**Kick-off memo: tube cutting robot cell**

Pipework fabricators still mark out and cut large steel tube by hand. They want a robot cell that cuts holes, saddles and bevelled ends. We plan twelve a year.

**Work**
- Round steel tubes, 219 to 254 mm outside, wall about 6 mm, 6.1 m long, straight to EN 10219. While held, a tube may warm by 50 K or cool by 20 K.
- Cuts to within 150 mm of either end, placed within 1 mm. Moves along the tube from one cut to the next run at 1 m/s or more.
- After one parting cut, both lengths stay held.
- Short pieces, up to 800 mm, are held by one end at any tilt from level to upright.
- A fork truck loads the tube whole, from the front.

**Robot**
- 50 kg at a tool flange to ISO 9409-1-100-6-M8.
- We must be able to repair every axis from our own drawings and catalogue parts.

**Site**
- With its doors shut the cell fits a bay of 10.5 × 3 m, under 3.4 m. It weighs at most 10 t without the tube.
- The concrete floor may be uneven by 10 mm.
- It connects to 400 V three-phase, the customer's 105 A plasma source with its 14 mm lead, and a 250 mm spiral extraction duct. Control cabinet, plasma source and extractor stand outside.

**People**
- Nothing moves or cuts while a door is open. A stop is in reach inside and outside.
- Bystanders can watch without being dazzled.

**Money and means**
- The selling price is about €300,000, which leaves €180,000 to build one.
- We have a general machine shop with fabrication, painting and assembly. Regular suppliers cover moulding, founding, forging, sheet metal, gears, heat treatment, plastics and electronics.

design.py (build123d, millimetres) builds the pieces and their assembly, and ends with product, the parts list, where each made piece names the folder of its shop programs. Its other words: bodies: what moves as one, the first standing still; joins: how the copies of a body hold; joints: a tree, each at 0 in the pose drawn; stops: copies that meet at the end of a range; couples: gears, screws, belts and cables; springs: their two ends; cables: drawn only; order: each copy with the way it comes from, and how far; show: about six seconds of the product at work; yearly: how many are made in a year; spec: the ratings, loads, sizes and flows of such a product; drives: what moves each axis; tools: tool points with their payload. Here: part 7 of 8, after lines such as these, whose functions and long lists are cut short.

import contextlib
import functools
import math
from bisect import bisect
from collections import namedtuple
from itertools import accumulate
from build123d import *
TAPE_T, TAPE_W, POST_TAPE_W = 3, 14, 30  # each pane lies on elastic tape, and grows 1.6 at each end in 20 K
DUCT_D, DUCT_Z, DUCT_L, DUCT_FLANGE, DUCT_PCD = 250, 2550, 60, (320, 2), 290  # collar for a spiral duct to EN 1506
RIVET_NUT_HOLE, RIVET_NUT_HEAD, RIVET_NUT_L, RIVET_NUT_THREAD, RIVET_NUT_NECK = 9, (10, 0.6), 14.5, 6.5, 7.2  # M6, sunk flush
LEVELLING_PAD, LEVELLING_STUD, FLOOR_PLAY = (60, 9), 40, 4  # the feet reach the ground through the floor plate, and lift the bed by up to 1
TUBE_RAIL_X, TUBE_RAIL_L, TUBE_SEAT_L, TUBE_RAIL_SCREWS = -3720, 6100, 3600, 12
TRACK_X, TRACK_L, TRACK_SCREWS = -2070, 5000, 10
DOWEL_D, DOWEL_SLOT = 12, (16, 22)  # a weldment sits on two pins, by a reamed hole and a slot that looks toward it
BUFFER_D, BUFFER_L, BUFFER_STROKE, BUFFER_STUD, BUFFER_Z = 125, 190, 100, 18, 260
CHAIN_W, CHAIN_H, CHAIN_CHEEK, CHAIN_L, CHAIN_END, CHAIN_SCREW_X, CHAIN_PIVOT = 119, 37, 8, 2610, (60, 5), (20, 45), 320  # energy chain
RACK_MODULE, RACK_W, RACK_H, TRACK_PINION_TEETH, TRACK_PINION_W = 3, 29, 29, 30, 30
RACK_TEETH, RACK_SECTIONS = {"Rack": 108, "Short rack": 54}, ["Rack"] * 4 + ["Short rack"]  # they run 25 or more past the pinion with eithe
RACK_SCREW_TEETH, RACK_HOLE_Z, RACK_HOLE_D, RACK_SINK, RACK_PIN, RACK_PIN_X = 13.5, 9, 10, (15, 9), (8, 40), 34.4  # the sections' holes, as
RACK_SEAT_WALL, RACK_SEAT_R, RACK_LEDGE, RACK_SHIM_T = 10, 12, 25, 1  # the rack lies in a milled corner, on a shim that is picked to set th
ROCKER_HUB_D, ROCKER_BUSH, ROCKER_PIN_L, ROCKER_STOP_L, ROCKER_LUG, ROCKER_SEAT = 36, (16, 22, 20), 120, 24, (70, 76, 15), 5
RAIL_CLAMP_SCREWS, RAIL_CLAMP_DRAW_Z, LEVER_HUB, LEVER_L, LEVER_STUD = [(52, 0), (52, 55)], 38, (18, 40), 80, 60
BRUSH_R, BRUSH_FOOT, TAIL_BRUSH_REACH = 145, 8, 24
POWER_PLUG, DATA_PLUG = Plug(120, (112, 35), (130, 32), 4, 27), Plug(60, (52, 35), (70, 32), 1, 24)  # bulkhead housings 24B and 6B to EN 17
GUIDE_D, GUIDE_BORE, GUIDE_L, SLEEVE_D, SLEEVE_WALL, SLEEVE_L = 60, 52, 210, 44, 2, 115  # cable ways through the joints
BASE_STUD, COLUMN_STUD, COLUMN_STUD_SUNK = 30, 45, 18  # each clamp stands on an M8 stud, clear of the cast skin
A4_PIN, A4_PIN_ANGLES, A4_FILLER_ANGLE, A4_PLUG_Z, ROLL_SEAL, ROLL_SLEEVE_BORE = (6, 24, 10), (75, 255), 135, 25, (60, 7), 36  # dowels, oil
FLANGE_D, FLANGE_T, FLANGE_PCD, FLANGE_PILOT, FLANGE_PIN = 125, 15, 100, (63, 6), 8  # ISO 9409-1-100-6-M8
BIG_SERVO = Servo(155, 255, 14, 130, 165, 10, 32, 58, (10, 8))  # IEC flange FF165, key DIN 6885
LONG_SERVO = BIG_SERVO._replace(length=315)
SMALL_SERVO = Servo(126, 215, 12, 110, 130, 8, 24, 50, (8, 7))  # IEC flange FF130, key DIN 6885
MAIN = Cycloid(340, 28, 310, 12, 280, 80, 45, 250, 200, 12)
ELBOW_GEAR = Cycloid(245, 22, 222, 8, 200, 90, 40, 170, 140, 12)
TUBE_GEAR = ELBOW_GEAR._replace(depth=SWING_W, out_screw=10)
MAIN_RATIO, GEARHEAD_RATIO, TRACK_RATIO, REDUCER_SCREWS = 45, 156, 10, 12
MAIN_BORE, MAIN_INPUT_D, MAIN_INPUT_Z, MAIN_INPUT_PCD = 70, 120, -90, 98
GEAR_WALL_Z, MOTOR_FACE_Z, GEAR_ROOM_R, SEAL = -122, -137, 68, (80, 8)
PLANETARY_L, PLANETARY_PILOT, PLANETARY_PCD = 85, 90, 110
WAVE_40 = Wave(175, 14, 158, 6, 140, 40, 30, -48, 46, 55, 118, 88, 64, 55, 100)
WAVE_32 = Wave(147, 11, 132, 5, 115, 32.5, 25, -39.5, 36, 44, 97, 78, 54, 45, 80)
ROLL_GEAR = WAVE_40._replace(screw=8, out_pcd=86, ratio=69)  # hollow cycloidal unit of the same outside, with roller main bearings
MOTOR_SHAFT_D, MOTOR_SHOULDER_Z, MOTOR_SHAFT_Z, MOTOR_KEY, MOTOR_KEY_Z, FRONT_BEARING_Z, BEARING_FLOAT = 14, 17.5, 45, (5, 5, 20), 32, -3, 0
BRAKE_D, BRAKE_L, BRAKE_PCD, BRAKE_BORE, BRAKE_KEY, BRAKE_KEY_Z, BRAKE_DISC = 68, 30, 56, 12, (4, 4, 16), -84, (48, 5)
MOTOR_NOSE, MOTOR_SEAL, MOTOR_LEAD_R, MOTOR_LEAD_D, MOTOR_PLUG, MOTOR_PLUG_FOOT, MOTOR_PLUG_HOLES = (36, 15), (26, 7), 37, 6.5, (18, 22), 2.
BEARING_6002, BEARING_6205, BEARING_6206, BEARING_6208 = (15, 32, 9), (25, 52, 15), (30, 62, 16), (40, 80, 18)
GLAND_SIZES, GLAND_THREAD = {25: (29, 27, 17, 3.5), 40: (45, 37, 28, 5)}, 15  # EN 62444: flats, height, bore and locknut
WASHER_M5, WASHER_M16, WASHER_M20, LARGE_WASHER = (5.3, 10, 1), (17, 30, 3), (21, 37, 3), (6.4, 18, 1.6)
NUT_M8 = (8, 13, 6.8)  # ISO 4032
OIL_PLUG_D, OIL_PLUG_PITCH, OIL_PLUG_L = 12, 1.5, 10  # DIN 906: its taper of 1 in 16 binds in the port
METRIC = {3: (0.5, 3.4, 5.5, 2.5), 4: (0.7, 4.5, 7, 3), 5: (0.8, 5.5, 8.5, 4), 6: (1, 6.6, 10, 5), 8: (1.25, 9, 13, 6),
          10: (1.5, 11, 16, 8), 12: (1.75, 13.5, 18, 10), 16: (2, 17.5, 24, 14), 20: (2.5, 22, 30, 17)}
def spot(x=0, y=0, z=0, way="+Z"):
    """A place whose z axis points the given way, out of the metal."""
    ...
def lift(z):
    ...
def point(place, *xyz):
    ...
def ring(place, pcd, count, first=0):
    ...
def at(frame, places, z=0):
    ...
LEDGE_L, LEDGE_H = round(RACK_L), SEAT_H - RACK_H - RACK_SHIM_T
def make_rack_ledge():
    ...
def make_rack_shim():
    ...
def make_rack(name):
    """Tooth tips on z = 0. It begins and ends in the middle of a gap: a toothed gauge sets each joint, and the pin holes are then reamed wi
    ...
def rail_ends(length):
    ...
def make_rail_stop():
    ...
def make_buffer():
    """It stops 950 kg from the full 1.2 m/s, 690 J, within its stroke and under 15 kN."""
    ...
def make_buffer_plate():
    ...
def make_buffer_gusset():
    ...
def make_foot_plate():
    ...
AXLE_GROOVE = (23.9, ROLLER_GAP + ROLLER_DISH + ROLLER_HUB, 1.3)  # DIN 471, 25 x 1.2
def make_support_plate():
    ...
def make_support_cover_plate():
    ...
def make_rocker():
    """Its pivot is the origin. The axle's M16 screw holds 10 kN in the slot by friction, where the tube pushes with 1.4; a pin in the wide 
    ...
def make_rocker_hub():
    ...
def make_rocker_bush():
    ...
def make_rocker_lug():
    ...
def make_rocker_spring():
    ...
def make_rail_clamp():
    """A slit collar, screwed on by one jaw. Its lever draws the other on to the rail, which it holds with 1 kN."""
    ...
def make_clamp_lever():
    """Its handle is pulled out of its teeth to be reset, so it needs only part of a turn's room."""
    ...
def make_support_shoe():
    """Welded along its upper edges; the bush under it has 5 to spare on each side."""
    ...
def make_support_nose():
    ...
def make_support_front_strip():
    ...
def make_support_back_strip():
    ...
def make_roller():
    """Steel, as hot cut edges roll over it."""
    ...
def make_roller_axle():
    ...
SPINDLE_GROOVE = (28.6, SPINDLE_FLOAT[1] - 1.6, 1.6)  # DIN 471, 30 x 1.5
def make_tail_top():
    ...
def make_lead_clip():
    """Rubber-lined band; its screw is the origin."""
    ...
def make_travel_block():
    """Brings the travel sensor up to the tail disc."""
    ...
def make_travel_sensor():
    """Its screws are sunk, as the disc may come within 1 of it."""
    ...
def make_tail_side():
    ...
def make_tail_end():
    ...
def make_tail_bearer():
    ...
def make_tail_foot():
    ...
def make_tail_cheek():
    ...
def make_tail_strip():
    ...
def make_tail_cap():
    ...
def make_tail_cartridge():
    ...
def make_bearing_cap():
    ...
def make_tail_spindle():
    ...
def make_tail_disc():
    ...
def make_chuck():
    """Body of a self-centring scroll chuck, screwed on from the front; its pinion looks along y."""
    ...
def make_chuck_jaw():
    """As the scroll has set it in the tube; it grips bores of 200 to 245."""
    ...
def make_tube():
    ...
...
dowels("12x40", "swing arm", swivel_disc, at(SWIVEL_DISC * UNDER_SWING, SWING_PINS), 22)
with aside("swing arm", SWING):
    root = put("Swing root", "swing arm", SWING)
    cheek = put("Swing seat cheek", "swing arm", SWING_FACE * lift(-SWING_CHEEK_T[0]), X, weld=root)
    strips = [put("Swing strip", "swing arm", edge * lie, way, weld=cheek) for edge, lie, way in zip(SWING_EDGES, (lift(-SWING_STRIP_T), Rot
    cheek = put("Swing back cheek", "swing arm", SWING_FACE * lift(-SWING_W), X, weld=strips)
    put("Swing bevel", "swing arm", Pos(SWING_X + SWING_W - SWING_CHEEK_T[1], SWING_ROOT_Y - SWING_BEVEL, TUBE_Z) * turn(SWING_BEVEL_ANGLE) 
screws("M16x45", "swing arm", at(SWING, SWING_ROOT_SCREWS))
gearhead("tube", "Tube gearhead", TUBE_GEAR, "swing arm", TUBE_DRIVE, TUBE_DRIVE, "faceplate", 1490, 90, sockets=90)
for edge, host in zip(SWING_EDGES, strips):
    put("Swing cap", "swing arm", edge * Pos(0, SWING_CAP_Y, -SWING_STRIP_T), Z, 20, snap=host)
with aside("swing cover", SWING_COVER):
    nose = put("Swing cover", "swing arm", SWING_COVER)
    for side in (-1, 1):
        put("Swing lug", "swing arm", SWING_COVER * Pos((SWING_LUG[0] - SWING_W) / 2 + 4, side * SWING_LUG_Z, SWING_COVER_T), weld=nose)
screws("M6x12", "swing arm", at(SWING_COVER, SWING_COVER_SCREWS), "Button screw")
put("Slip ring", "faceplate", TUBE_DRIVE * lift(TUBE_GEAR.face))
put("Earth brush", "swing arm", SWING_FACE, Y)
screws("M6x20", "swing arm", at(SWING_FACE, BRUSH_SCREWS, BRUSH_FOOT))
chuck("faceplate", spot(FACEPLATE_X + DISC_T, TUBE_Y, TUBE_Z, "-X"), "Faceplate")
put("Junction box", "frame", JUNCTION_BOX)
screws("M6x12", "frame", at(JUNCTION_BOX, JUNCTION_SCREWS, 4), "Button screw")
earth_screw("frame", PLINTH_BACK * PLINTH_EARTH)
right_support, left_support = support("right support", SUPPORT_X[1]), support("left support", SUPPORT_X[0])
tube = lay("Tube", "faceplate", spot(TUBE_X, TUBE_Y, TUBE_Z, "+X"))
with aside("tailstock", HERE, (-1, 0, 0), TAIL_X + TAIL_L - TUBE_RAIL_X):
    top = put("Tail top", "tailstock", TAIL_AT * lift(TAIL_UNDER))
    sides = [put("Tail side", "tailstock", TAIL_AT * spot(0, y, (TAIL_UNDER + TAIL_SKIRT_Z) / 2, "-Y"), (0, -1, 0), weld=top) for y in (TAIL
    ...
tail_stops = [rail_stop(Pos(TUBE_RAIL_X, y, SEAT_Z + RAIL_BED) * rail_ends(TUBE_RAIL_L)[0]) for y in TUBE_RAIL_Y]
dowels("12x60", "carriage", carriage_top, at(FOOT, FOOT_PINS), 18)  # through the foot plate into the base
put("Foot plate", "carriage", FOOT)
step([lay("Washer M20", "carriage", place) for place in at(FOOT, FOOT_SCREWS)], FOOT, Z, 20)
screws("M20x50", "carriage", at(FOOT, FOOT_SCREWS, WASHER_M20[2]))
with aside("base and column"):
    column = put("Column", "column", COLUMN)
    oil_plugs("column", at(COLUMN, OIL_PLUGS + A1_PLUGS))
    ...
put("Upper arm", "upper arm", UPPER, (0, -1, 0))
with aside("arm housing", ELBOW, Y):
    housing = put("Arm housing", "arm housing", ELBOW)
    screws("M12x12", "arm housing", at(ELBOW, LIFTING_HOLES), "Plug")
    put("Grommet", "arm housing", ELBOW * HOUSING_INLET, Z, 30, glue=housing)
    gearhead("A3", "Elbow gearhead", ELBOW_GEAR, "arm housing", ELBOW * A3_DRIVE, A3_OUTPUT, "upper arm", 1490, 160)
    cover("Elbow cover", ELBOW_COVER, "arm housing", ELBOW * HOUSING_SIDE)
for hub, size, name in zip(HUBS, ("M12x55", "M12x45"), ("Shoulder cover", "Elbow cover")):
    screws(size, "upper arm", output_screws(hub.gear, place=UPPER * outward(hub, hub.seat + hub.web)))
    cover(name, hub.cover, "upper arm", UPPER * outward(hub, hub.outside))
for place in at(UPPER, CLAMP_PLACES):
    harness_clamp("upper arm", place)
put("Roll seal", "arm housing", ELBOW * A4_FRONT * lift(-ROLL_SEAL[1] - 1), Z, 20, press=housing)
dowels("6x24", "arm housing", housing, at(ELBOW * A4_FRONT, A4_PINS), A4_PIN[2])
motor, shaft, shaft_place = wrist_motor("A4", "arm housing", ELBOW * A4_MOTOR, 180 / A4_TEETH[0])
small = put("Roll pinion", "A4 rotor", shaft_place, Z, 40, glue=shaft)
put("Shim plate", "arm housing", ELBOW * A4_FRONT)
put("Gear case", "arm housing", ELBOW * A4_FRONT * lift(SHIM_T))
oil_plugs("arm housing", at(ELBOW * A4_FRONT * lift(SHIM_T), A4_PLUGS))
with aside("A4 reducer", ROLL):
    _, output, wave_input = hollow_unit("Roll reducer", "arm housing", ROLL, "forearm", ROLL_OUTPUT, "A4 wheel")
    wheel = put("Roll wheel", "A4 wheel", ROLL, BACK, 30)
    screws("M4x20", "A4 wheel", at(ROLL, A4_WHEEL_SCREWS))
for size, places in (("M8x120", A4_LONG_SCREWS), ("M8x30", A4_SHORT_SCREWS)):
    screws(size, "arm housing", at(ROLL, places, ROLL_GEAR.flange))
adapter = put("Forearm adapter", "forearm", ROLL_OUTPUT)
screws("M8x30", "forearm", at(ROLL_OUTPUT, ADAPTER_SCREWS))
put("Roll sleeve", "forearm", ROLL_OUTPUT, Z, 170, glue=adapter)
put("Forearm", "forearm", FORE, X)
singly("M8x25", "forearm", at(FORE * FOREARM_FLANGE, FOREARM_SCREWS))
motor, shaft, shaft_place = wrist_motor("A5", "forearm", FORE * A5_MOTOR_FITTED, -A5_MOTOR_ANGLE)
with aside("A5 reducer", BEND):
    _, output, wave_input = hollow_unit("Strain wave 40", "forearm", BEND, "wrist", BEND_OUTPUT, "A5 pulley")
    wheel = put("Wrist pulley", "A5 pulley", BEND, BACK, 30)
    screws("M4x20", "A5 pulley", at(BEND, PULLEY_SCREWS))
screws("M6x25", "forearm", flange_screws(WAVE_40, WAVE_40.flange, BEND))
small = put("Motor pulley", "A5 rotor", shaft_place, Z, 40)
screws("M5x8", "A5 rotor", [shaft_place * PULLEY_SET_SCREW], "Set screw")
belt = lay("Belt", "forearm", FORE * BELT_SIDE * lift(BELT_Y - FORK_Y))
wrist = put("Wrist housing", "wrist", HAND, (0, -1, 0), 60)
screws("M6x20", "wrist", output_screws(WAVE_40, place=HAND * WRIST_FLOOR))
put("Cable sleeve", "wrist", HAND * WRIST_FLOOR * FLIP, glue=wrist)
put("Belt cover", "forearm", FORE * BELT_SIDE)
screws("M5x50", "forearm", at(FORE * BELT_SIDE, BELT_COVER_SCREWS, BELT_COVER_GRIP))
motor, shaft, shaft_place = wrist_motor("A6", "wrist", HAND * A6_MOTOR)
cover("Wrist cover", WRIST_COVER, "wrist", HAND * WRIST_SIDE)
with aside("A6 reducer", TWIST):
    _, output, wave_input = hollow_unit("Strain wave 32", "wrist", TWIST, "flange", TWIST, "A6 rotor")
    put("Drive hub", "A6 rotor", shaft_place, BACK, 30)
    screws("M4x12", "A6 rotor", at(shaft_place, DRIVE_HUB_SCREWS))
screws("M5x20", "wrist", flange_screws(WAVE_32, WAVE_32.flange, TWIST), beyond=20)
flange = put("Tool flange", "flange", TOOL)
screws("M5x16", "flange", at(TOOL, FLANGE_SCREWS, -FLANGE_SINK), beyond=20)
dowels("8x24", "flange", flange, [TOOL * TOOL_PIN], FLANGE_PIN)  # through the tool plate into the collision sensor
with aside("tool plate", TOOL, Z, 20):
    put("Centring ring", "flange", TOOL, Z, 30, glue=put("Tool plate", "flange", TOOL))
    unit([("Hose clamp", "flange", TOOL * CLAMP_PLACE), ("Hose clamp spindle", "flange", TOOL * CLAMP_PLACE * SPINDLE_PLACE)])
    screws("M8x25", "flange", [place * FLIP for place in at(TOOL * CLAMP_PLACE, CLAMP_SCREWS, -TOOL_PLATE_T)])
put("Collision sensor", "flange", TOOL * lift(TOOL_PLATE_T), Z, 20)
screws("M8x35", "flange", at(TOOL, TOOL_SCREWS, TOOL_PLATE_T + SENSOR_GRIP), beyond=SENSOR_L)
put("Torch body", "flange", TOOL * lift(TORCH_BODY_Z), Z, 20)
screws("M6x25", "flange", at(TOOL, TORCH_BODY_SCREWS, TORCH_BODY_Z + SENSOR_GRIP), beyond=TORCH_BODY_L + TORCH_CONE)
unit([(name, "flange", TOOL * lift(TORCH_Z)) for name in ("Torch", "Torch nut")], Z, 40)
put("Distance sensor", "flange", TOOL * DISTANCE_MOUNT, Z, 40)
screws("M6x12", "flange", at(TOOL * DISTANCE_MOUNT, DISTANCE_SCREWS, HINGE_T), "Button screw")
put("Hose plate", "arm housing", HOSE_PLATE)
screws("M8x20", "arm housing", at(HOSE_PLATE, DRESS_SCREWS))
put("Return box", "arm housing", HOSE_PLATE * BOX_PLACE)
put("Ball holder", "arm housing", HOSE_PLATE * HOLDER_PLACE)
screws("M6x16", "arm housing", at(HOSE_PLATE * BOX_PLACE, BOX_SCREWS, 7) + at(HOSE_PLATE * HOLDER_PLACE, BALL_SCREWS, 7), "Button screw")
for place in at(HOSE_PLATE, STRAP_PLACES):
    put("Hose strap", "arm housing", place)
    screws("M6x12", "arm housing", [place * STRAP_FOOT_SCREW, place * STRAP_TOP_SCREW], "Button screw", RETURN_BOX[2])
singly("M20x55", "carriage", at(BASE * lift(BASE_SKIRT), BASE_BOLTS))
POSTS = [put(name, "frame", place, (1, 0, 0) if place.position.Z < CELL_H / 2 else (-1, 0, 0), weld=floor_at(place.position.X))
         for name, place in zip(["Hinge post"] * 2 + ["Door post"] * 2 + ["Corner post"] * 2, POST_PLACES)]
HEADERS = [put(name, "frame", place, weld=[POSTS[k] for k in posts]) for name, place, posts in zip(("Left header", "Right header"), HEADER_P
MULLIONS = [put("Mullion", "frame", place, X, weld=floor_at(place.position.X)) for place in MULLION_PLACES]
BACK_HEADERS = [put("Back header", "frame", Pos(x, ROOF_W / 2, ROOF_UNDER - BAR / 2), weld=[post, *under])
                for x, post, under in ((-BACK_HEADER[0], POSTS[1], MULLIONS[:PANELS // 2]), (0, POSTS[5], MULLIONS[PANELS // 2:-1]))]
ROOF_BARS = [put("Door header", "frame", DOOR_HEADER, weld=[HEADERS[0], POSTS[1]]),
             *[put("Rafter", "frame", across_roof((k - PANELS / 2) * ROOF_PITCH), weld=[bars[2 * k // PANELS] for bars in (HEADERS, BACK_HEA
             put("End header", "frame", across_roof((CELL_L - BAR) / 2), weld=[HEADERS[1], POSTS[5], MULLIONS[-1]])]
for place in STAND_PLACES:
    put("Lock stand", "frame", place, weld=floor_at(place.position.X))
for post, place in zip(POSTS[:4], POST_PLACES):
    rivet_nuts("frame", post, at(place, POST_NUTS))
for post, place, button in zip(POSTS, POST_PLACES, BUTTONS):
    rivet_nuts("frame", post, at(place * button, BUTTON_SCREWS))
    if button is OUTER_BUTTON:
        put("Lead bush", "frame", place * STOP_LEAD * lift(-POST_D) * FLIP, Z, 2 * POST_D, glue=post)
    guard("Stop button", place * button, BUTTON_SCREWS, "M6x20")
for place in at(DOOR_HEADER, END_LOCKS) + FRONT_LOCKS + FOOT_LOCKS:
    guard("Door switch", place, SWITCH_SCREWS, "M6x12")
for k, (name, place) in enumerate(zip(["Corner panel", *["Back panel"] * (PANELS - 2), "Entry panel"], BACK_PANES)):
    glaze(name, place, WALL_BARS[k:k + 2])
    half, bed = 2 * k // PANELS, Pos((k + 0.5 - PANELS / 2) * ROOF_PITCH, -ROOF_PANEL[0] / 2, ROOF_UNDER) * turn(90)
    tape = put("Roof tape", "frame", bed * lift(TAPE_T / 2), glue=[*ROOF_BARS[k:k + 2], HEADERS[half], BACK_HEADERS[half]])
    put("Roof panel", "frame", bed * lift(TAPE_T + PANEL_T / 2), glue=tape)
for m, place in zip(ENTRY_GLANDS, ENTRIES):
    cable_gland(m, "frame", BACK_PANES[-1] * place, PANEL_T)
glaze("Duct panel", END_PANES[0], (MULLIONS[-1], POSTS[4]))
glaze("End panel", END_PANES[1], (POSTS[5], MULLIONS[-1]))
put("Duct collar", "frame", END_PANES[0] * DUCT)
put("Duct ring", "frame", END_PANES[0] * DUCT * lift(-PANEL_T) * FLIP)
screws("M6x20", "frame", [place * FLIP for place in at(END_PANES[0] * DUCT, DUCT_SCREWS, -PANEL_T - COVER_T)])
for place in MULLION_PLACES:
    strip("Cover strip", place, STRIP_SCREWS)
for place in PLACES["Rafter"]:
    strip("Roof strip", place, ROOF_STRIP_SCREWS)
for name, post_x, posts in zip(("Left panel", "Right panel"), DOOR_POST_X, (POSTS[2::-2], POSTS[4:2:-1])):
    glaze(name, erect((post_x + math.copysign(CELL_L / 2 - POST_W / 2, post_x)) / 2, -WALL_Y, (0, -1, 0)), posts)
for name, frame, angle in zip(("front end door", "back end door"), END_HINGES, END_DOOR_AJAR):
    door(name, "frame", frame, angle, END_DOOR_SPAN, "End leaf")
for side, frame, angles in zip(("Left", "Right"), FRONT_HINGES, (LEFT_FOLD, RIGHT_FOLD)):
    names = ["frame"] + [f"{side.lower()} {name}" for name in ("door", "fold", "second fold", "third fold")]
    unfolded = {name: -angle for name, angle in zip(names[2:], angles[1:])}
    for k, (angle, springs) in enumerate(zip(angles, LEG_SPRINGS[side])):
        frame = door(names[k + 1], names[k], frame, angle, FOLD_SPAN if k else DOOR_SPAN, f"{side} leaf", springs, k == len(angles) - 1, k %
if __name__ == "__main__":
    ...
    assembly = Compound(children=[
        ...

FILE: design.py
        *[place * piece for piece in [make_buffer_plate()] for place in PLACES["Buffer plate"]],  # Buffer plate
        *[place * piece for piece in [make_buffer_gusset()] for place in PLACES["Buffer gusset"]],  # Buffer gusset
        *[place * piece for piece in [make_buffer()] for place in PLACES["Buffer"]],  # Buffer
        *[place * piece for piece in [make_gland(40)] for place in PLACES["Gland M40"]],  # Gland M40
        *[place * piece for piece in [make_gland_nut(40)] for place in PLACES["Gland nut M40"]],  # Gland nut M40
        *[place * piece for piece in [make_gland(25)] for place in PLACES["Gland M25"]],  # Gland M25
        *[place * piece for piece in [make_gland_nut(25)] for place in PLACES["Gland nut M25"]],  # Gland nut M25

        *[place * piece for piece in [make_rack_ledge()] for place in PLACES["Rack ledge"]],  # Rack ledge
        *[place * piece for piece in [make_rack_shim()] for place in PLACES["Rack shim"]],  # Rack shim
        *[place * piece for piece in [make_rack("Rack")] for place in PLACES["Rack"]],  # Rack
        *[place * piece for piece in [make_rack("Short rack")] for place in PLACES["Short rack"]],  # Short rack
        *[place * piece for piece in [make_rail_stop()] for place in PLACES["Rail stop"]],  # Rail stop
        *[place * piece for piece in [make_head_base()] for place in PLACES["Head base"]],  # Head base
        *[place * piece for piece in [make_head_front()] for place in PLACES["Head front"]],  # Head front
        *[place * piece for piece in [make_head_side()] for place in PLACES["Head side"]],  # Head side
        *[place * piece for piece in [make_head_back()] for place in PLACES["Head back"]],  # Head back
        *[place * piece for piece in [make_head_roof()] for place in PLACES["Head roof"]],  # Head roof
        *[place * piece for piece in [make_shaft_seal(GUIDE_D, SEAL)] for place in PLACES["Shaft seal"]],  # Shaft seal
        *[place * piece for piece in [make_shaft_seal(SLEEVE_D, ROLL_SEAL)] for place in PLACES["Roll seal"]],  # Roll seal
        *[place * piece for piece in [make_shaft_seal(BEARING_6002[0], MOTOR_SEAL)] for place in PLACES["Motor seal"]],  # Motor seal
        *[place * piece for piece in [make_motor_socket()] for place in PLACES["Motor socket"]],  # Motor socket
        *[place * piece for piece in [make_cycloid_case(MAIN)] for place in PLACES["Main reducer"]],  # Main reducer
        *[place * piece for piece in [make_cycloid_carrier(MAIN)] for place in PLACES["Main reducer carrier"]],  # Main reducer carrier
        *[place * piece for piece in [make_main_input()] for place in PLACES["Main reducer input"]],  # Main reducer input
        *[place * piece for piece in [make_main_wheel()] for place in PLACES["Main wheel"]],  # Main wheel
        *[place * piece for piece in [make_servo(BIG_SERVO)] for place in PLACES["Main servomotor"]],  # Main servomotor
        *[place * piece for piece in [make_servo_shaft(BIG_SERVO)] for place in PLACES["Main servomotor shaft"]],  # Main servomotor shaft
        *[place * piece for piece in [make_main_pinion()] for place in PLACES["Main pinion"]],  # Main pinion
        *[place * piece for piece in [make_swivel_disc()] for place in PLACES["Swivel disc"]],  # Swivel disc
        *[place * piece for piece in [make_guide_tube()] for place in PLACES["Guide tube"]],  # Guide tube
        *[place * piece for piece in [make_swing_root()] for place in PLACES["Swing root"]],  # Swing root
        *[place * piece for piece in [make_swing_seat_cheek()] for place in PLACES["Swing seat cheek"]],  # Swing seat cheek
        *[place * piece for piece in [make_swing_back_cheek()] for place in PLACES["Swing back cheek"]],  # Swing back cheek
        *[place * piece for piece in [make_swing_strip()] for place in PLACES["Swing strip"]],  # Swing strip
        *[place * piece for piece in [make_swing_bevel()] for place in PLACES["Swing bevel"]],  # Swing bevel
        *[place * piece for piece in [make_cycloid_case(TUBE_GEAR)] for place in PLACES["Tube gearhead"]],  # Tube gearhead
        *[place * piece for piece in [make_cycloid_carrier(TUBE_GEAR)] for place in PLACES["Tube gearhead carrier"]],  # Tube gearhead carrier
        *[place * piece for piece in [make_coupling(TUBE_GEAR.depth + 2 - RUN)] for place in PLACES["Tube gearhead input"]],  # Tube gearhead input
        *[place * piece for piece in [make_swing_cover()] for place in PLACES["Swing cover"]],  # Swing cover
        *[place * piece for piece in [make_swing_lug()] for place in PLACES["Swing lug"]],  # Swing lug
        *[place * piece for piece in [make_swing_cap()] for place in PLACES["Swing cap"]],  # Swing cap
        *[place * piece for piece in [make_slip_ring()] for place in PLACES["Slip ring"]],  # Slip ring
        *[place * piece for piece in [make_earth_brush(HEAD_BRUSH_REACH)] for place in PLACES["Earth brush"]],  # Earth brush
        *[place * piece for piece in [make_faceplate()] for place in PLACES["Faceplate"]],  # Faceplate
        *[place * piece for piece in [make_chuck()] for place in PLACES["Chuck"]],  # Chuck
        *[place * piece for piece in [make_chuck_jaw()] for place in PLACES["Chuck jaw"]],  # Chuck jaw
        *[place * piece for piece in [make_junction_box()] for place in PLACES["Junction box"]],  # Junction box
        *[place * piece for piece in [make_earth_terminal()] for place in PLACES["Earth terminal"]],  # Earth terminal
        *[place * piece for piece in [make_support_plate()] for place in PLACES["Support plate"]],  # Support plate
        *[place * piece for piece in [make_support_shoe()] for place in PLACES["Support shoe"]],  # Support shoe
        *[place * piece for piece in [make_support_nose()] for place in PLACES["Support nose"]],  # Support nose
        *[place * piece for piece in [make_support_front_strip()] for place in PLACES["Support front strip"]],  # Support front strip
        *[place * piece for piece in [make_support_back_strip()] for place in PLACES["Support back strip"]],  # Support back strip
        *[place * piece for piece in [make_support_cover_plate()] for place in PLACES["Support cover plate"]],  # Support cover plate
        *[place * piece for piece in [make_rocker()] for place in PLACES["Rocker"]],  # Rocker
        *[place * piece for piece in [make_rocker_hub()] for place in PLACES["Rocker hub"]],  # Rocker hub
        *[place * piece for piece in [make_rocker_lug()] for place in PLACES["Rocker lug"]],  # Rocker lug
        *[place * piece for piece in [make_rocker_bush()] for place in PLACES["Rocker bush"]],  # Rocker bush
        *[place * piece for piece in [make_rocker_spring()] for place in PLACES["Rocker spring"]],  # Rocker spring
        *[place * piece for piece in [make_dowel(ROCKER_BUSH[0], ROCKER_PIN_L)] for place in PLACES["Dowel 16x120"]],  # Dowel 16x120
        *[place * piece for piece in [make_dowel(DOWEL_D, ROCKER_STOP_L)] for place in PLACES["Dowel 12x24"]],  # Dowel 12x24
        *[place * piece for piece in [make_rail_clamp()] for place in PLACES["Rail clamp"]],  # Rail clamp
        *[place * piece for piece in [make_clamp_lever()] for place in PLACES["Clamp lever"]],  # Clamp lever
        *[place * piece for piece in [make_roller()] for place in PLACES["Roller"]],  # Roller
        *[place * piece for piece in [make_bearing_ring(BEARING_6205, True)] for place in PLACES["Bearing 6205 outer"]],  # Bearing 6205 outer
        *[place * piece for piece in [make_bearing_ring(BEARING_6205, False)] for place in PLACES["Bearing 6205 inner"]],  # Bearing 6205 inner
        *[place * piece for piece in [make_roller_axle()] for place in PLACES["Roller axle"]],  # Roller axle
        *[place * piece for piece in [make_circlip(AXLE_GROOVE[0], 1.2, 3)] for place in PLACES["Circlip 25"]],  # Circlip 25
        *[place * piece for piece in [make_tube()] for place in PLACES["Tube"]],  # Tube
        *[place * piece for piece in [make_tail_top()] for place in PLACES["Tail top"]],  # Tail top
        *[place * piece for piece in [make_tail_side()] for place in PLACES["Tail side"]],  # Tail side
        *[place * piece for piece in [make_tail_end()] for place in PLACES["Tail end"]],  # Tail end
        *[place * piece for piece in [make_tail_bearer()] for place in PLACES["Tail bearer"]],  # Tail bearer
        *[place * piece for piece in [make_tail_foot()] for place in PLACES["Tail foot"]],  # Tail foot
        *[place * piece for piece in [make_tail_cheek()] for place in PLACES["Tail cheek"]],  # Tail cheek
        *[place * piece for piece in [make_tail_strip()] for place in PLACES["Tail strip"]],  # Tail strip
        *[place * piece for piece in [make_tail_cap()] for place in PLACES["Tail cap"]],  # Tail cap
        *[place * piece for piece in [make_tail_cartridge()] for place in PLACES["Tail cartridge"]],  # Tail cartridge
        *[place * piece for piece in [make_bearing_ring(BEARING_6208, True)] for place in PLACES["Bearing 6208 outer"]],  # Bearing 6208 outer
        *[place * piece for piece in [make_bearing_ring(BEARING_6208, False)] for place in PLACES["Bearing 6208 inner"]],  # Bearing 6208 inner
        *[place * piece for piece in [make_bearing_ring(BEARING_6206, True)] for place in PLACES["Bearing 6206 outer"]],  # Bearing 6206 outer
        *[place * piece for piece in [make_bearing_ring(BEARING_6206, False)] for place in PLACES["Bearing 6206 inner"]],  # Bearing 6206 inner
        *[place * piece for piece in [make_circlip(SPINDLE_GROOVE[0], 1.5, 3.5)] for place in PLACES["Circlip 30"]],  # Circlip 30
        *[place * piece for piece in [make_bearing_cap()] for place in PLACES["Bearing cap"]],  # Bearing cap
        *[place * piece for piece in [make_tail_spindle()] for place in PLACES["Tail spindle"]],  # Tail spindle
        *[place * piece for piece in [make_earth_brush(TAIL_BRUSH_REACH)] for place in PLACES["Tail brush"]],  # Tail brush
        *[place * piece for piece in [make_lead_clip()] for place in PLACES["Lead clip"]],  # Lead clip
        *[place * piece for piece in [make_travel_block()] for place in PLACES["Travel block"]],  # Travel block
        *[place * piece for piece in [make_travel_sensor()] for place in PLACES["Travel sensor"]],  # Travel sensor
        *[place * piece for piece in [make_tail_disc()] for place in PLACES["Tail disc"]],  # Tail disc
        *[place * piece for piece in [make_foot_plate()] for place in PLACES["Foot plate"]],  # Foot plate
        *[place * piece for piece in [make_washer(WASHER_M20)] for place in PLACES["Washer M20"]],  # Washer M20
        *[place * piece for piece in [make_column()] for place in PLACES["Column"]],  # Column
        *[place * piece for piece in [make_harness_clamp()] for place in PLACES["Harness clamp"]],  # Harness clamp
        *[place * piece for piece in [make_bundle_clamp()] for place in PLACES["Bundle clamp"]],  # Bundle clamp
        *[place * piece for piece in [make_servo(LONG_SERVO)] for place in PLACES["Long servomotor"]],  # Long servomotor
        *[place * piece for piece in [make_servo_shaft(LONG_SERVO)] for place in PLACES["Long servomotor shaft"]],  # Long servomotor shaft
        *[place * piece for piece in [make_base()] for place in PLACES["Base"]],  # Base
        *[place * piece for piece in [make_stop_segment()] for place in PLACES["Stop segment"]],  # Stop segment
        *[place * piece for piece in [make_connector_plate()] for place in PLACES["Connector plate"]],  # Connector plate
        *[place * piece for piece in [make_standoff()] for place in PLACES["Standoff"]],  # Standoff
        *[place * piece for piece in [make_resolver_board()] for place in PLACES["Resolver board"]],  # Resolver board
        *[place * piece for piece in [make_connector(DATA_PLUG)] for place in PLACES["Connector"]],  # Connector
        *[place * piece for piece in [make_connector(POWER_PLUG)] for place in PLACES["Power connector"]],  # Power connector
        *[place * piece for piece in [make_upper_arm()] for place in PLACES["Upper arm"]],  # Upper arm
        *[place * piece for piece in [make_arm_housing()] for place in PLACES["Arm housing"]],  # Arm housing
        *[place * piece for piece in [make_grommet()] for place in PLACES["Grommet"]],  # Grommet
        *[place * piece for piece in [make_cycloid_case(ELBOW_GEAR)] for place in PLACES["Elbow gearhead"]],  # Elbow gearhead
        *[place * piece for piece in [make_cycloid_carrier(ELBOW_GEAR)] for place in PLACES["Elbow gearhead carrier"]],  # Elbow gearhead carrier
        *[place * piece for piece in [make_coupling(ELBOW_GEAR.depth + 2 - RUN)] for place in PLACES["Elbow gearhead input"]],  # Elbow gearhead input
        *[place * piece for piece in [make_elbow_cover()] for place in PLACES["Elbow cover"]],  # Elbow cover
        *[place * piece for piece in [make_shoulder_cover()] for place in PLACES["Shoulder cover"]],  # Shoulder cover
        *[place * piece for piece in [make_motor_housing()] for place in PLACES["Motor housing"]],  # Motor housing
        *[place * piece for piece in [make_stator()] for place in PLACES["Stator"]],  # Stator
        *[place * piece for piece in [make_front_potting()] for place in PLACES["Front potting"]],  # Front potting
        *[place * piece for piece in [make_rear_potting()] for place in PLACES["Rear potting"]],  # Rear potting
        *[place * piece for piece in [make_lead_sleeve()] for place in PLACES["Lead sleeve"]],  # Lead sleeve
        *[place * piece for piece in [make_motor_shaft()] for place in PLACES["Motor shaft"]],  # Motor shaft
        *[place * piece for piece in [make_rotor()] for place in PLACES["Rotor"]],  # Rotor
        *[place * piece for piece in [make_bearing_ring(BEARING_6002, True)] for place in PLACES["Bearing 6002 outer"]],  # Bearing 6002 outer
        *[place * piece for piece in [make_bearing_ring(BEARING_6002, False)] for place in PLACES["Bearing 6002 inner"]],  # Bearing 6002 inner
        *[place * piece for piece in [make_motor_shield()] for place in PLACES["Motor shield"]],  # Motor shield
        *[place * piece for piece in [make_wave_washer()] for place in PLACES["Wave washer"]],  # Wave washer
        *[place * piece for piece in [make_key(MOTOR_KEY)] for place in PLACES["Key 5x5x20"]],  # Key 5x5x20

        *[place * piece for piece in [make_key(BRAKE_KEY)] for place in PLACES["Key 4x4x16"]],  # Key 4x4x16
        *[place * piece for piece in [make_brake()] for place in PLACES["Brake"]],  # Brake
        *[place * piece for piece in [make_brake_disc()] for place in PLACES["Brake disc"]],  # Brake disc
        *[place * piece for piece in [make_resolver_rotor()] for place in PLACES["Resolver rotor"]],  # Resolver rotor
        *[place * piece for piece in [make_resolver_holder()] for place in PLACES["Resolver holder"]],  # Resolver holder
        *[place * piece for piece in [make_resolver_stator()] for place in PLACES["Resolver stator"]],  # Resolver stator
        *[place * piece for piece in [make_washer(WASHER_M5)] for place in PLACES["Washer M5"]],  # Washer M5
        *[place * piece for piece in [make_washer(WASHER_M16)] for place in PLACES["Washer M16"]],  # Washer M16
        *[place * piece for piece in [make_roll_pinion()] for place in PLACES["Roll pinion"]],  # Roll pinion
        *[place * piece for piece in [make_shim_plate()] for place in PLACES["Shim plate"]],  # Shim plate
        *[place * piece for piece in [make_gear_case()] for place in PLACES["Gear case"]],  # Gear case
        *[place * piece for piece in [make_wave_case(ROLL_GEAR)] for place in PLACES["Roll reducer"]],  # Roll reducer
        *[place * piece for piece in [make_wave_output(ROLL_GEAR)] for place in PLACES["Roll reducer output"]],  # Roll reducer output
        *[place * piece for piece in [make_wave_input(ROLL_GEAR)] for place in PLACES["Roll reducer input"]],  # Roll reducer input
        *[place * piece for piece in [make_wave_case(WAVE_40)] for place in PLACES["Strain wave 40"]],  # Strain wave 40
        *[place * piece for piece in [make_wave_output(WAVE_40)] for place in PLACES["Strain wave 40 output"]],  # Strain wave 40 output
        *[place * piece for piece in [make_wave_input(WAVE_40)] for place in PLACES["Strain wave 40 input"]],  # Strain wave 40 input
        *[place * piece for piece in [make_roll_wheel()] for place in PLACES["Roll wheel"]],  # Roll wheel
        *[place * piece for piece in [make_forearm_adapter()] for place in PLACES["Forearm adapter"]],  # Forearm adapter
        *[place * piece for piece in [make_cable_sleeve()] for place in PLACES["Cable sleeve"]],  # Cable sleeve
        *[place * piece for piece in [make_roll_sleeve()] for place in PLACES["Roll sleeve"]],  # Roll sleeve
        *[place * piece for piece in [make_forearm()] for place in PLACES["Forearm"]],  # Forearm
        *[place * piece for piece in [make_wrist_pulley()] for place in PLACES["Wrist pulley"]],  # Wrist pulley
        *[place * piece for piece in [make_motor_pulley()] for place in PLACES["Motor pulley"]],  # Motor pulley
        *[place * piece for piece in [make_belt()] for place in PLACES["Belt"]],  # Belt
        *[place * piece for piece in [make_wrist_housing()] for place in PLACES["Wrist housing"]],  # Wrist housing
        *[place * piece for piece in [make_belt_cover()] for place in PLACES["Belt cover"]],  # Belt cover
        *[place * piece for piece in [make_wrist_cover()] for place in PLACES["Wrist cover"]],  # Wrist cover
        *[place * piece for piece in [make_wave_case(WAVE_32)] for place in PLACES["Strain wave 32"]],  # Strain wave 32
        *[place * piece for piece in [make_wave_output(WAVE_32)] for place in PLACES["Strain wave 32 output"]],  # Strain wave 32 output
        *[place * piece for piece in [make_wave_input(WAVE_32)] for place in PLACES["Strain wave 32 input"]],  # Strain wave 32 input
        *[place * piece for piece in [make_drive_hub()] for place in PLACES["Drive hub"]],  # Drive hub
        *[place * piece for piece in [make_tool_flange()] for place in PLACES["Tool flange"]],  # Tool flange
        *[place * piece for piece in [make_dowel(FLANGE_PIN, 24)] for place in PLACES["Dowel 8x24"]],  # Dowel 8x24
        *[place * piece for piece in [make_dowel(*RACK_PIN)] for place in PLACES["Dowel 8x40"]],  # Dowel 8x40
        *[place * piece for piece in [make_dowel(*A4_PIN[:2])] for place in PLACES["Dowel 6x24"]],  # Dowel 6x24
        *[place * piece for piece in [make_dowel(DOWEL_D, 40)] for place in PLACES["Dowel 12x40"]],  # Dowel 12x40
        *[place * piece for piece in [make_dowel(DOWEL_D, 60)] for place in PLACES["Dowel 12x60"]],  # Dowel 12x60
        *[place * piece for piece in [make_tool_plate()] for place in PLACES["Tool plate"]],  # Tool plate
        *[place * piece for piece in [make_hose_clamp()] for place in PLACES["Hose clamp"]],  # Hose clamp
        *[place * piece for piece in [make_clamp_spindle()] for place in PLACES["Hose clamp spindle"]],  # Hose clamp spindle
        *[place * piece for piece in [make_collision_sensor()] for place in PLACES["Collision sensor"]],  # Collision sensor
        *[place * piece for piece in [make_torch_body()] for place in PLACES["Torch body"]],  # Torch body
        *[place * piece for piece in [make_torch()] for place in PLACES["Torch"]],  # Torch
        *[place * piece for piece in [make_torch_nut()] for place in PLACES["Torch nut"]],  # Torch nut
        *[place * piece for piece in [make_distance_sensor()] for place in PLACES["Distance sensor"]],  # Distance sensor
        *[place * piece for piece in [make_centring_ring()] for place in PLACES["Centring ring"]],  # Centring ring
        *[place * piece for piece in [make_hose_plate()] for place in PLACES["Hose plate"]],  # Hose plate
        *[place * piece for piece in [make_return_box()] for place in PLACES["Return box"]],  # Return box
        *[place * piece for piece in [make_ball_holder()] for place in PLACES["Ball holder"]],  # Ball holder
        *[place * piece for piece in [make_hose_strap()] for place in PLACES["Hose strap"]],  # Hose strap
        *[place * piece for piece in [make_hinge_post()] for place in PLACES["Hinge post"]],  # Hinge post
        *[place * piece for piece in [make_door_post()] for place in PLACES["Door post"]],  # Door post
        *[place * piece for piece in [make_corner_post()] for place in PLACES["Corner post"]],  # Corner post
        *[place * piece for piece in [make_left_header()] for place in PLACES["Left header"]],  # Left header
        *[place * piece for piece in [make_right_header()] for place in PLACES["Right header"]],  # Right header
        *[place * piece for piece in [make_back_header()] for place in PLACES["Back header"]],  # Back header
        *[place * piece for piece in [make_mullion()] for place in PLACES["Mullion"]],  # Mullion
        *[place * piece for piece in [make_rafter()] for place in PLACES["Rafter"]],  # Rafter
        *[place * piece for piece in [make_door_header()] for place in PLACES["Door header"]],  # Door header
        *[place * piece for piece in [make_end_header()] for place in PLACES["End header"]],  # End header
        *[place * piece for piece in [make_lock_stand()] for place in PLACES["Lock stand"]],  # Lock stand
        *[place * piece for piece in [make_rivet_nut()] for place in PLACES["Rivet nut"]],  # Rivet nut
        *[place * piece for piece in [make_stop_button()] for place in PLACES["Stop button"]],  # Stop button
        *[place * piece for piece in [make_lead_bush()] for place in PLACES["Lead bush"]],  # Lead bush
        *[place * piece for piece in [make_door_switch()] for place in PLACES["Door switch"]],  # Door switch
        *[place * piece for piece in [make_wall_tape()] for place in PLACES["Wall tape"]],  # Wall tape
        *[place * piece for piece in [make_post_tape()] for place in PLACES["Post tape"]],  # Post tape
        *[place * piece for piece in [make_roof_tape()] for place in PLACES["Roof tape"]],  # Roof tape
        *[place * piece for piece in [make_back_panel()] for place in PLACES["Back panel"]],  # Back panel
        *[place * piece for piece in [make_corner_panel()] for place in PLACES["Corner panel"]],  # Corner panel
        *[place * piece for piece in [make_entry_panel()] for place in PLACES["Entry panel"]],  # Entry panel
        *[place * piece for piece in [make_roof_panel()] for place in PLACES["Roof panel"]],  # Roof panel
        *[place * piece for piece in [make_end_panel()] for place in PLACES["End panel"]],  # End panel
        *[place * piece for piece in [make_duct_panel()] for place in PLACES["Duct panel"]],  # Duct panel
        *[place * piece for piece in [make_duct_collar()] for place in PLACES["Duct collar"]],  # Duct collar
        *[place * piece for piece in [make_duct_ring()] for place in PLACES["Duct ring"]],  # Duct ring
        *[place * piece for piece in [make_cover_strip()] for place in PLACES["Cover strip"]],  # Cover strip
        *[place * piece for piece in [make_roof_strip()] for place in PLACES["Roof strip"]],  # Roof strip
        *[place * piece for piece in [make_left_panel()] for place in PLACES["Left panel"]],  # Left panel
        *[place * piece for piece in [make_right_panel()] for place in PLACES["Right panel"]],  # Right panel
        *[place * piece for piece in [make_hinge_half(-1, -1)] for place in PLACES["Left hinge"]],  # Left hinge
        *[place * piece for piece in [make_end_leaf()] for place in PLACES["End leaf"]],  # End leaf
        *[place * piece for piece in [make_end_stile()] for place in PLACES["End stile"]],  # End stile
        *[place * piece for piece in [make_hinge_half(1, -1)] for place in PLACES["Left hinge leaf"]],  # Left hinge leaf
        *[place * piece for piece in [make_door_actuator()] for place in PLACES["Door actuator"]],  # Door actuator
        *[place * piece for piece in [make_armature_spacer()] for place in PLACES["Armature spacer"]],  # Armature spacer
        *[place * piece for piece in [make_hinge_half(-1, 1)] for place in PLACES["Right hinge"]],  # Right hinge
        *[place * piece for piece in [make_hinge_half(1, 1)] for place in PLACES["Right hinge leaf"]],  # Right hinge leaf
        *[place * piece for piece in [make_left_leaf()] for place in PLACES["Left leaf"]],  # Left leaf
        *[place * piece for piece in [make_door_stile()] for place in PLACES["Door stile"]],  # Door stile
        *[place * piece for piece in [make_reverse_stile()] for place in PLACES["Reverse stile"]],  # Reverse stile
        *[place * piece for piece in [make_closing_stile()] for place in PLACES["Closing stile"]],  # Closing stile
        *[place * piece for piece in [make_door_leg()] for place in PLACES["Door leg"]],  # Door leg
        *[place * piece for piece in [make_spring_seat()] for place in PLACES["Spring seat"]],  # Spring seat
        *[place * piece for piece in [make_leg_spring()] for place in PLACES["Leg spring"]],  # Leg spring
        *[place * piece for piece in [make_door_shoe()] for place in PLACES["Door shoe"]],  # Door shoe
        *[place * piece for piece in [make_castor_housing()] for place in PLACES["Castor housing"]],  # Castor housing
        *[place * piece for piece in [make_castor_ball()] for place in PLACES["Castor ball"]],  # Castor ball
        *[place * piece for piece in [make_right_leaf()] for place in PLACES["Right leaf"]],  # Right leaf
        *[place * piece for piece in [make_backing_plate()] for place in PLACES["Backing plate"]],  # Backing plate
        *[place * piece for piece in [make_washer(LARGE_WASHER)] for place in PLACES["Large washer M6"]],  # Large washer M6
        *[place * piece for piece in [make_button_screw(5, 12)] for place in PLACES["Button screw M5x12"]],  # Button screw M5x12
        *[place * piece for piece in [make_button_screw(6, 8)] for place in PLACES["Button screw M6x8"]],  # Button screw M6x8
        *[place * piece for piece in [make_button_screw(6, 12)] for place in PLACES["Button screw M6x12"]],  # Button screw M6x12
        *[place * piece for piece in [make_button_screw(6, 16)] for place in PLACES["Button screw M6x16"]],  # Button screw M6x16
        *[place * piece for piece in [make_button_screw(6, 20)] for place in PLACES["Button screw M6x20"]],  # Button screw M6x20
        *[place * piece for piece in [make_button_screw(6, 25)] for place in PLACES["Button screw M6x25"]],  # Button screw M6x25
        *[place * piece for piece in [make_button_screw(6, 30)] for place in PLACES["Button screw M6x30"]],  # Button screw M6x30
        *[place * piece for piece in [make_button_screw(6, 45)] for place in PLACES["Button screw M6x45"]],  # Button screw M6x45
        *[place * piece for piece in [make_screw(3, 8)] for place in PLACES["Screw M3x8"]],  # Screw M3x8
        *[place * piece for piece in [make_screw(3, 6)] for place in PLACES["Screw M3x6"]],  # Screw M3x6
        *[place * piece for piece in [make_screw(3, 10)] for place in PLACES["Screw M3x10"]],  # Screw M3x10
        *[place * piece for piece in [make_screw(3, 20)] for place in PLACES["Screw M3x20"]],  # Screw M3x20
        *[place * piece for piece in [make_screw(4, 10)] for place in PLACES["Screw M4x10"]],  # Screw M4x10
        *[place * piece for piece in [make_screw(4, 12)] for place in PLACES["Screw M4x12"]],  # Screw M4x12
        *[place * piece for piece in [make_screw(4, 20)] for place in PLACES["Screw M4x20"]],  # Screw M4x20
        *[place * piece for piece in [make_screw(4, 40)] for place in PLACES["Screw M4x40"]],  # Screw M4x40
        *[place * piece for piece in [make_screw(4, 45)] for place in PLACES["Screw M4x45"]],  # Screw M4x45
        *[place * piece for piece in [make_screw(5, 16)] for place in PLACES["Screw M5x16"]],  # Screw M5x16
        *[place * piece for piece in [make_screw(5, 20)] for place in PLACES["Screw M5x20"]],  # Screw M5x20
        *[place * piece for piece in [make_screw(5, 50)] for place in PLACES["Screw M5x50"]],  # Screw M5x50
        *[place * piece for piece in [make_screw(6, 20)] for place in PLACES["Screw M6x20"]],  # Screw M6x20
        *[place * piece for piece in [make_screw(6, 25)] for place in PLACES["Screw M6x25"]],  # Screw M6x25
        *[place * piece for piece in [make_screw(8, 20)] for place in PLACES["Screw M8x20"]],  # Screw M8x20
        *[place * piece for piece in [make_screw(8, 25)] for place in PLACES["Screw M8x25"]],  # Screw M8x25
        *[place * piece for piece in [make_screw(8, 30)] for place in PLACES["Screw M8x30"]],  # Screw M8x30
        *[place * piece for piece in [make_screw(8, 35)] for place in PLACES["Screw M8x35"]],  # Screw M8x35
        *[place * piece for piece in [make_screw(8, 40)] for place in PLACES["Screw M8x40"]],  # Screw M8x40
        *[place * piece for piece in [make_screw(8, 120)] for place in PLACES["Screw M8x120"]],  # Screw M8x120
        *[place * piece for piece in [make_screw(10, 30)] for place in PLACES["Screw M10x30"]],  # Screw M10x30
        *[place * piece for piece in [make_screw(10, 70)] for place in PLACES["Screw M10x70"]],  # Screw M10x70
        *[place * piece for piece in [make_screw(10, 100)] for place in PLACES["Screw M10x100"]],  # Screw M10x100
        *[place * piece for piece in [make_screw(12, 30)] for place in PLACES["Screw M12x30"]],  # Screw M12x30
        *[place * piece for piece in [make_screw(12, 35)] for place in PLACES["Screw M12x35"]],  # Screw M12x35
        *[place * piece for piece in [make_screw(12, 45)] for place in PLACES["Screw M12x45"]],  # Screw M12x45
        *[place * piece for piece in [make_screw(12, 55)] for place in PLACES["Screw M12x55"]],  # Screw M12x55
        *[place * piece for piece in [make_screw(16, 35)] for place in PLACES["Screw M16x35"]],  # Screw M16x35
        *[place * piece for piece in [make_screw(16, 45)] for place in PLACES["Screw M16x45"]],  # Screw M16x45

        *[place * piece for piece in [make_screw(16, 80)] for place in PLACES["Screw M16x80"]],  # Screw M16x80
        *[place * piece for piece in [make_screw(20, 50)] for place in PLACES["Screw M20x50"]],  # Screw M20x50
        *[place * piece for piece in [make_screw(20, 55)] for place in PLACES["Screw M20x55"]],  # Screw M20x55
        *[place * piece for piece in [make_set_screw(5, 8)] for place in PLACES["Set screw M5x8"]],  # Set screw M5x8
        *[place * piece for piece in [make_set_screw(8, BASE_STUD)] for place in PLACES["Set screw M8x30"]],  # Set screw M8x30
        *[place * piece for piece in [make_set_screw(8, COLUMN_STUD)] for place in PLACES["Set screw M8x45"]],  # Set screw M8x45
        *[place * piece for piece in [make_nut(*NUT_M8)] for place in PLACES["Nut M8"]],  # Nut M8
        *[place * piece for piece in [make_set_screw(12, 12)] for place in PLACES["Plug M12x12"]],  # Plug M12x12
        *[place * piece for piece in [make_oil_plug()] for place in PLACES["Oil plug"]],  # Oil plug
    ])


# ======== The product

ORANGE, DECK_GREY, FLOOR_GREY, POST_GREY, SLIDE_GREY = "#f05000 paint", "#85858d paint", "#56565b paint", "#555560 paint", "#7e7e86 paint"
DARK, BLACK, TINTED, PALE = "#2b2b2e paint", "#1c1c1e plastic", "#b4b4f0 clear", "#d8d8f2 paint"
STEEL, ALUMINIUM, SHEET_ALUMINIUM = "mild steel S235", "aluminium 6061-T6", "aluminium 5052-H32"


def made(material, finish, *names):
    return {name: {"folder": name.lower().replace(" ", "_"), "material": material, "finish": finish} for name in names}


def bought(what, material, finish, grams, *threads, **more):
    return {"bought": what, "material": material, "finish": finish, "grams": grams, **({"threads": [t for group in threads for t in group]} if threads else {}), **more}


def threaded(places, m, depth, male=False, pitch=None):
    return [{"male": male, "d": m, "pitch": pitch or METRIC[m][0], "from": point(place), "to": point(place, 0, 0, -depth)} for place in places]


def motor_threads(z):
    return threaded(servo_screws(SMALL_SERVO, spot(0, 0, z, "-Z")), SMALL_SERVO.screw, 18)


def cycloid(name, what, gear, grams, input_threads=()):
    return {name: bought(what, "alloy steel", "black steel", grams[0], *([] if gear is MAIN else [motor_threads(-gear.depth)])),
            f"{name} carrier": bought(what, "alloy steel", "black steel", grams[1], threaded(output_screws(gear, gear.face), gear.out_screw, 2 * gear.out_screw)),
            f"{name} input": bought(what, "alloy steel", "bright steel", grams[2], *input_threads)}


def hollow_reducer(name, what, wave, grams):
    return {name: bought(what, "alloy steel", "black steel", grams[0]),
            f"{name} output": bought(what, "bearing steel", "black steel", grams[1], threaded(output_screws(wave, wave.face), wave.screw, 2 * wave.screw)),
            f"{name} input": bought(what, "alloy steel", "bright steel", grams[2], threaded(input_screws(wave, spot(0, 0, wave.input_z, "-Z")), 4, 6))}


def strain_wave(size, wave, torque, grams):
    return hollow_reducer(f"Strain wave {size}", f"strain wave reducer, sealed hollow unit {size} with raised output, {wave.ratio} to 1, {torque} N m", wave, grams)


def two_parts(names, what, material, finishes, grams):
    return {name: bought(what, material, finish, mass) for name, finish, mass in zip(names, finishes, grams)}


STANDARDS = {"Screw": "ISO4762", "Button screw": "ISO7380", "Set screw": "ISO4026", "Plug": "ISO4026", "Nut": "ISO4032", "Washer": "ISO7089", "Dowel": "ISO2338"}
PLANETARY, TORCH = "planetary gearbox, 10 to 1, 160 N m, with clamping input", "robot plasma torch 105 A, keyed bent neck with union nut"
PIECES = {
    **made(STEEL, FLOOR_GREY, "Floor plate", "Floor end plate"),
    **made(STEEL, DECK_GREY, "Long beam", "End beam", "Deck plate", "Tube rail seat", "Head rail seat", "Rack seat", "Track seat",
           "Levelling bar", "Twin levelling bar", "Cross beam", "Short cross beam", "Left edge beam", "Right edge beam", "Deck lid", "Rack ledge",
           "Trough", "Lock stand", "Buffer seat", "Buffer foot", "Buffer plate", "Buffer gusset"),
    **made(STEEL, SLIDE_GREY, "Plinth front", "Plinth back", "Plinth end", "Plinth top", "Carriage top", "Carriage side", "Carriage end", "Carriage short end", "Carriage bearer",
           "Drive plate", "Hatch cover", "Tail top", "Tail side", "Tail end", "Tail bearer", "Rail stop", "Swivel disc", "Faceplate", "Tail disc"),
    **made(STEEL, ORANGE, "Head base", "Head front", "Head side", "Head back", "Head roof", "Swing root", "Swing seat cheek", "Swing back cheek", "Swing bevel", "Swing strip", "Swing cover",
           "Support plate", "Support cover plate", "Support shoe", "Support nose", "Support front strip", "Support back strip", "Rocker", "Rocker hub", "Rocker lug",
           "Tail foot", "Tail cheek", "Tail strip", "Tail cap", "Tail cartridge", "Bearing cap", "Swing lug", "Stop segment"),
    **made(STEEL, POST_GREY, "Hinge post", "Door post", "Corner post", "Backing plate", "Door leg", "Door shoe"),
    **made(STEEL, "zinc steel", "Spring seat"),
    **made("spring steel", "blackened steel", "Rocker spring", "Leg spring"),
    **made(STEEL, PALE, "Left header", "Right header", "Back header", "End header", "Door header", "Mullion", "Rafter", "Cover strip", "Roof strip", "End stile", "Duct ring"),
    **made(STEEL, "#3c3c40 paint", "Foot plate", "Connector plate"),
    **made(STEEL, "bright steel", "Guide tube", "Roll sleeve"),
    **made("aluminium 6063-T6", POST_GREY, *STILE_HANDS),
    **made("PC", TINTED, *PANES, "Roof panel", *LEAVES),
    **made("steel C45", "bright steel", "Roller axle", "Tail spindle", "Motor shaft", "Drive hub"),
    **made("steel C45", "blackened steel", "Tool flange", "Forearm adapter", "Centring ring"),
    **made("case-hardening steel 16MnCr5", "bright steel", "Main wheel", "Main pinion", "Track pinion", "Roll wheel", "Roll pinion"),
    **made("brass C360", "nickel", "Slip ring"),
    **made("steel C45", "zinc steel", "Roller"),
    **made("cast iron", DARK, "Base"),
    **made("cast iron", ORANGE, "Column", "Upper arm"),
    **made("aluminium A356", ORANGE, "Arm housing", "Forearm", "Wrist housing"),
    **made(ALUMINIUM, ORANGE, "Gear case", "Belt cover"),
    **made(ALUMINIUM, "aluminium", "Motor housing", "Motor shield", "Resolver holder", "Cable sleeve", "Tool plate", "Rail clamp", "Armature spacer", "Travel block"),
    **made(SHEET_ALUMINIUM, ORANGE, "Shoulder cover", "Elbow cover", "Wrist cover"),
    **made(SHEET_ALUMINIUM, "aluminium", "Shim plate", "Hose plate", "Hose strap"),
    **made("FR4", "green", "Resolver board"),
    "Tube": bought("steel tube 250 x 6.2, 6100 long, in primer: the work", STEEL, ORANGE, 227000, prop=True),
    **{name: bought(f"supported round rail 50, {length} long, hard-chromed", "hardened steel", "chrome", 20 * length, threaded(rail_ends(length), 12, 24))
       for name, length in (("Tube rail", TUBE_RAIL_L), ("Track rail", TRACK_L))},
    **{f"{name} bedding": bought("pourable epoxy chocking resin", "epoxy resin", "#85858d plastic", round(0.43 * length)) for name, length in (("Tube rail", TUBE_RAIL_L), ("Track rail", TRACK_L))},
    "Levelling foot": bought(f"levelling foot M16 x {LEVELLING_STUD} with hexagon socket, steel pad {LEVELLING_PAD[0]}, 30 kN", "steel", "zinc steel", 260,
                             threaded([lift(LEVELLING_PAD[1] + LEVELLING_STUD)], 16, LEVELLING_STUD, male=True)),
    **{name: bought(f"rack section, module {RACK_MODULE}, {teeth} teeth, {RACK_W} x {RACK_H}, induction hardened, ground all over to quality 6, drilled, ends for continuous mounting",
                    "steel C45", "bright steel", 54 * teeth) for name, teeth in RACK_TEETH.items()},
    "Rack shim": bought(f"precision shim strip {RACK_LEDGE} x {RACK_SHIM_T}, {LEDGE_L} long, from a range in steps of 0.05", "steel", "bright steel", 900),
    "Ball bush": bought("open linear ball bush 50 in a flanged housing, with wipers, 3.8 kN", "aluminium", "aluminium", 1400),
    "Track bush": bought("open self-aligning heavy linear ball bush 50 x 100 in an adjustable flanged housing, with wipers, 11 kN", "aluminium", "aluminium", 1900),
    "Buffer": bought("cellular polyurethane crane buffer 125 x 190, stud M12, 1500 J", "polyurethane foam", "#85858d plastic", 1350, threaded([HERE], 12, BUFFER_STUD, male=True)),
    "Chain end": bought(f"end bracket of a covered energy chain 103 x 27, radius R125, {CHAIN_L} long, with separators and shelves", "PA6", "#77777e plastic", 85),
    **two_parts(("Main servomotor", "Main servomotor shaft"), "AC servomotor 400 V, 24 N m, 4800 rpm, 18 A, with 24 V brake and resolver", "steel", (DARK, "bright steel"), (20800, 1200)),
    **two_parts(("Long servomotor", "Long servomotor shaft"), "AC servomotor 400 V, 30 N m, 5000 rpm, 22 A, with 24 V brake and resolver", "steel", (DARK, "bright steel"), (25800, 1200)),
    **two_parts(("Servomotor", "Servomotor shaft"), "AC servomotor 400 V, 12 N m, 4500 rpm, 9 A, with 24 V brake and resolver", "steel", (DARK, "bright steel"), (10400, 600)),
    **cycloid("Main reducer", f"cycloidal reducer, hollow, with main bearings and seals, {MAIN_RATIO} to 1, 3100 N m", MAIN, (29000, 13500, 1500),
              [threaded(ring(spot(0, 0, MAIN_INPUT_Z, "-Z"), MAIN_INPUT_PCD, 6), 8, 10)]),
    **cycloid("Elbow gearhead", f"cycloidal reducer, sealed gearhead with main bearings and clamping input, {GEARHEAD_RATIO} to 1, 1600 N m", ELBOW_GEAR, (16500, 6000, 900)),
    **cycloid("Tube gearhead", f"cycloidal reducer, sealed gearhead with main bearings, long motor flange and clamping input, {GEARHEAD_RATIO} to 1, 1600 N m", TUBE_GEAR, (25000, 6000, 2000)),
    "Planetary gearbox": bought(PLANETARY, "alloy steel", DARK, 6000, threaded(ring(HERE, PLANETARY_PCD, 4, 45), 8, 18), motor_threads(-PLANETARY_L)),
    **two_parts(("Planetary gearbox output", "Planetary gearbox input"), PLANETARY, "alloy steel", ("bright steel",) * 2, (750, 400)),
    **hollow_reducer("Roll reducer", f"cycloidal reducer, sealed hollow unit {ROLL_GEAR.od} with roller main bearings, {ROLL_GEAR.ratio} to 1, 420 N m; tilt 2000 N m, and 4000 in an emergency stop",
                     ROLL_GEAR, (6400, 2300, 660)),
    **strain_wave(40, WAVE_40, 265, (5200, 1540, 660)),
    **strain_wave(32, WAVE_32, 118, (3000, 900, 400)),
    **two_parts(("Stator", "Rotor"), "frameless servomotor 70 x 40, 400 V, 3 N m, 6000 rpm, 3 A", "electrical steel", ("copper", "black steel"), (620, 210)),
    **{f"{end} potting": bought("heat-conducting potting epoxy, class F, 20 kV a mm", "epoxy resin", BLACK, grams) for end, grams in (("Front", 8), ("Rear", 12))},
    "Lead sleeve": bought("silicone-coated glass sleeving 5 x 0.7, class H, 4 kV", "silicone", "#e8e4d8 plastic", 0.4),
    **two_parts(("Brake", "Brake disc"), "spring-applied brake 68, 24 V 12 W, 4 N m", "steel", ("black steel", "grey steel"), (560, 60)),
    **two_parts(("Resolver stator", "Resolver rotor"), "frameless resolver, size 15, 7 V 10 kHz", "steel", ("grey steel",) * 2, (60, 25)),
    **{f"Bearing {number} {side}": {"bought": f"BEARING {number}"} for number in ("6002", "6205") for side in ("outer", "inner")},
    **two_parts(("Bearing 6206 outer", "Bearing 6206 inner"), "sealed ball bearing 6206-2RS, 30 x 62 x 16", "bearing steel", ("bright steel",) * 2, (140, 60)),
    **two_parts(("Bearing 6208 outer", "Bearing 6208 inner"), "sealed ball bearing 6208-2RS, 40 x 80 x 18", "bearing steel", ("bright steel",) * 2, (260, 110)),
    "Shaft seal": bought("rotary shaft seal 60 x 80 x 8, type A, nbr", "rubber", "black rubber", 39),
    "Roll seal": bought("rotary shaft seal 44 x 60 x 7, type A, nbr", "rubber", "black rubber", 21),
    "Motor seal": bought("rotary shaft seal 15 x 26 x 7, type A, fkm", "rubber", "black rubber", 5.5),
    "Motor socket": bought("hybrid motor connector 630 V, 4 poles of 14 A and 8 for signals, keyed flange socket and angled plug", "zinc", DARK, 22),
    "Circlip 25": bought("external circlip DIN471 25 x 1.2", "spring steel", "black steel", 2, flexible=True),
    "Circlip 30": bought("external circlip DIN471 30 x 1.5", "spring steel", "black steel", 3.3, flexible=True),
    **two_parts(("Chuck", "Chuck jaw"), "three-jaw scroll chuck 160, DIN 6350, front mounting, 24 kN, with long serrated jaws for bores", "steel", ("grey steel", "black steel"), (8200, 620)),
    "Rocker bush": bought("sintered bronze bush ISO2795 16 x 22 x 20, oiled", "sintered bronze", "bronze", 24),
    "Oil plug": bought("taper screw plug DIN906 M12x1.5, steel, hexagon socket 6", STEEL, "blackened steel", 6.9,
                       [{**thread, "taper": "1:16"} for thread in threaded([HERE], OIL_PLUG_D, OIL_PLUG_L, male=True, pitch=OIL_PLUG_PITCH)]),
    "Large washer M6": bought("large washer ISO7093 M6, 6.4 x 18 x 1.6, steel", "steel", "zinc steel", 2.8),
    **{name: bought(f"double-sided foam glazing tape {width} x {TAPE_T}", "foam", "#d8d8f2 plastic", grams)
       for name, width, grams in (("Wall tape", TAPE_W, 60), ("Post tape", POST_TAPE_W, 130), ("Roof tape", TAPE_W, 150))},
    "Clamp lever": bought("adjustable clamping lever with stud M10 x 60", "zinc", DARK, 170, threaded([HERE], 10, LEVER_STUD, male=True)),
    "Wave washer": bought("wave spring washer for bearing 6201, 31.6 x 26.4 x 0.4, 50 N", "spring steel", "bright steel", 0.74, flexible=True),  # a 6002 has the same outside
    "Rivet nut": bought("blind rivet nut M6, reduced head, sheet 0.5-3, steel", "zinc steel", "zinc steel", 3.4,
                        threaded([lift(RIVET_NUT_HEAD[1] - RIVET_NUT_L + RIVET_NUT_THREAD)], 6, RIVET_NUT_THREAD)),
    **two_parts(("Castor housing", "Castor ball"), "ball castor 30, press-in 45, steel ball, 250 kg", "steel", ("zinc steel", "chrome"), (204, 110)),
    "Duct collar": bought("flanged duct collar 250, EN 1506, with weld nuts", "galvanised steel", "zinc steel", 860, threaded(at(lift(DUCT_FLANGE[1] + 5), DUCT_SCREWS), 6, DUCT_FLANGE[1] + 5)),
    **{f"Gland M{m}": bought(f"brass cable gland M{m} x 1.5, long thread, IP68", "brass", "nickel", 3.4 * m, threaded([HERE], m, GLAND_THREAD, male=True, pitch=1.5)) for m in GLAND_SIZES},
    **{f"Gland nut M{m}": bought(f"brass locknut M{m} x 1.5", "brass", "nickel", 0.3 * m, threaded([lift(sizes[3])], m, sizes[3], pitch=1.5)) for m, sizes in GLAND_SIZES.items()},
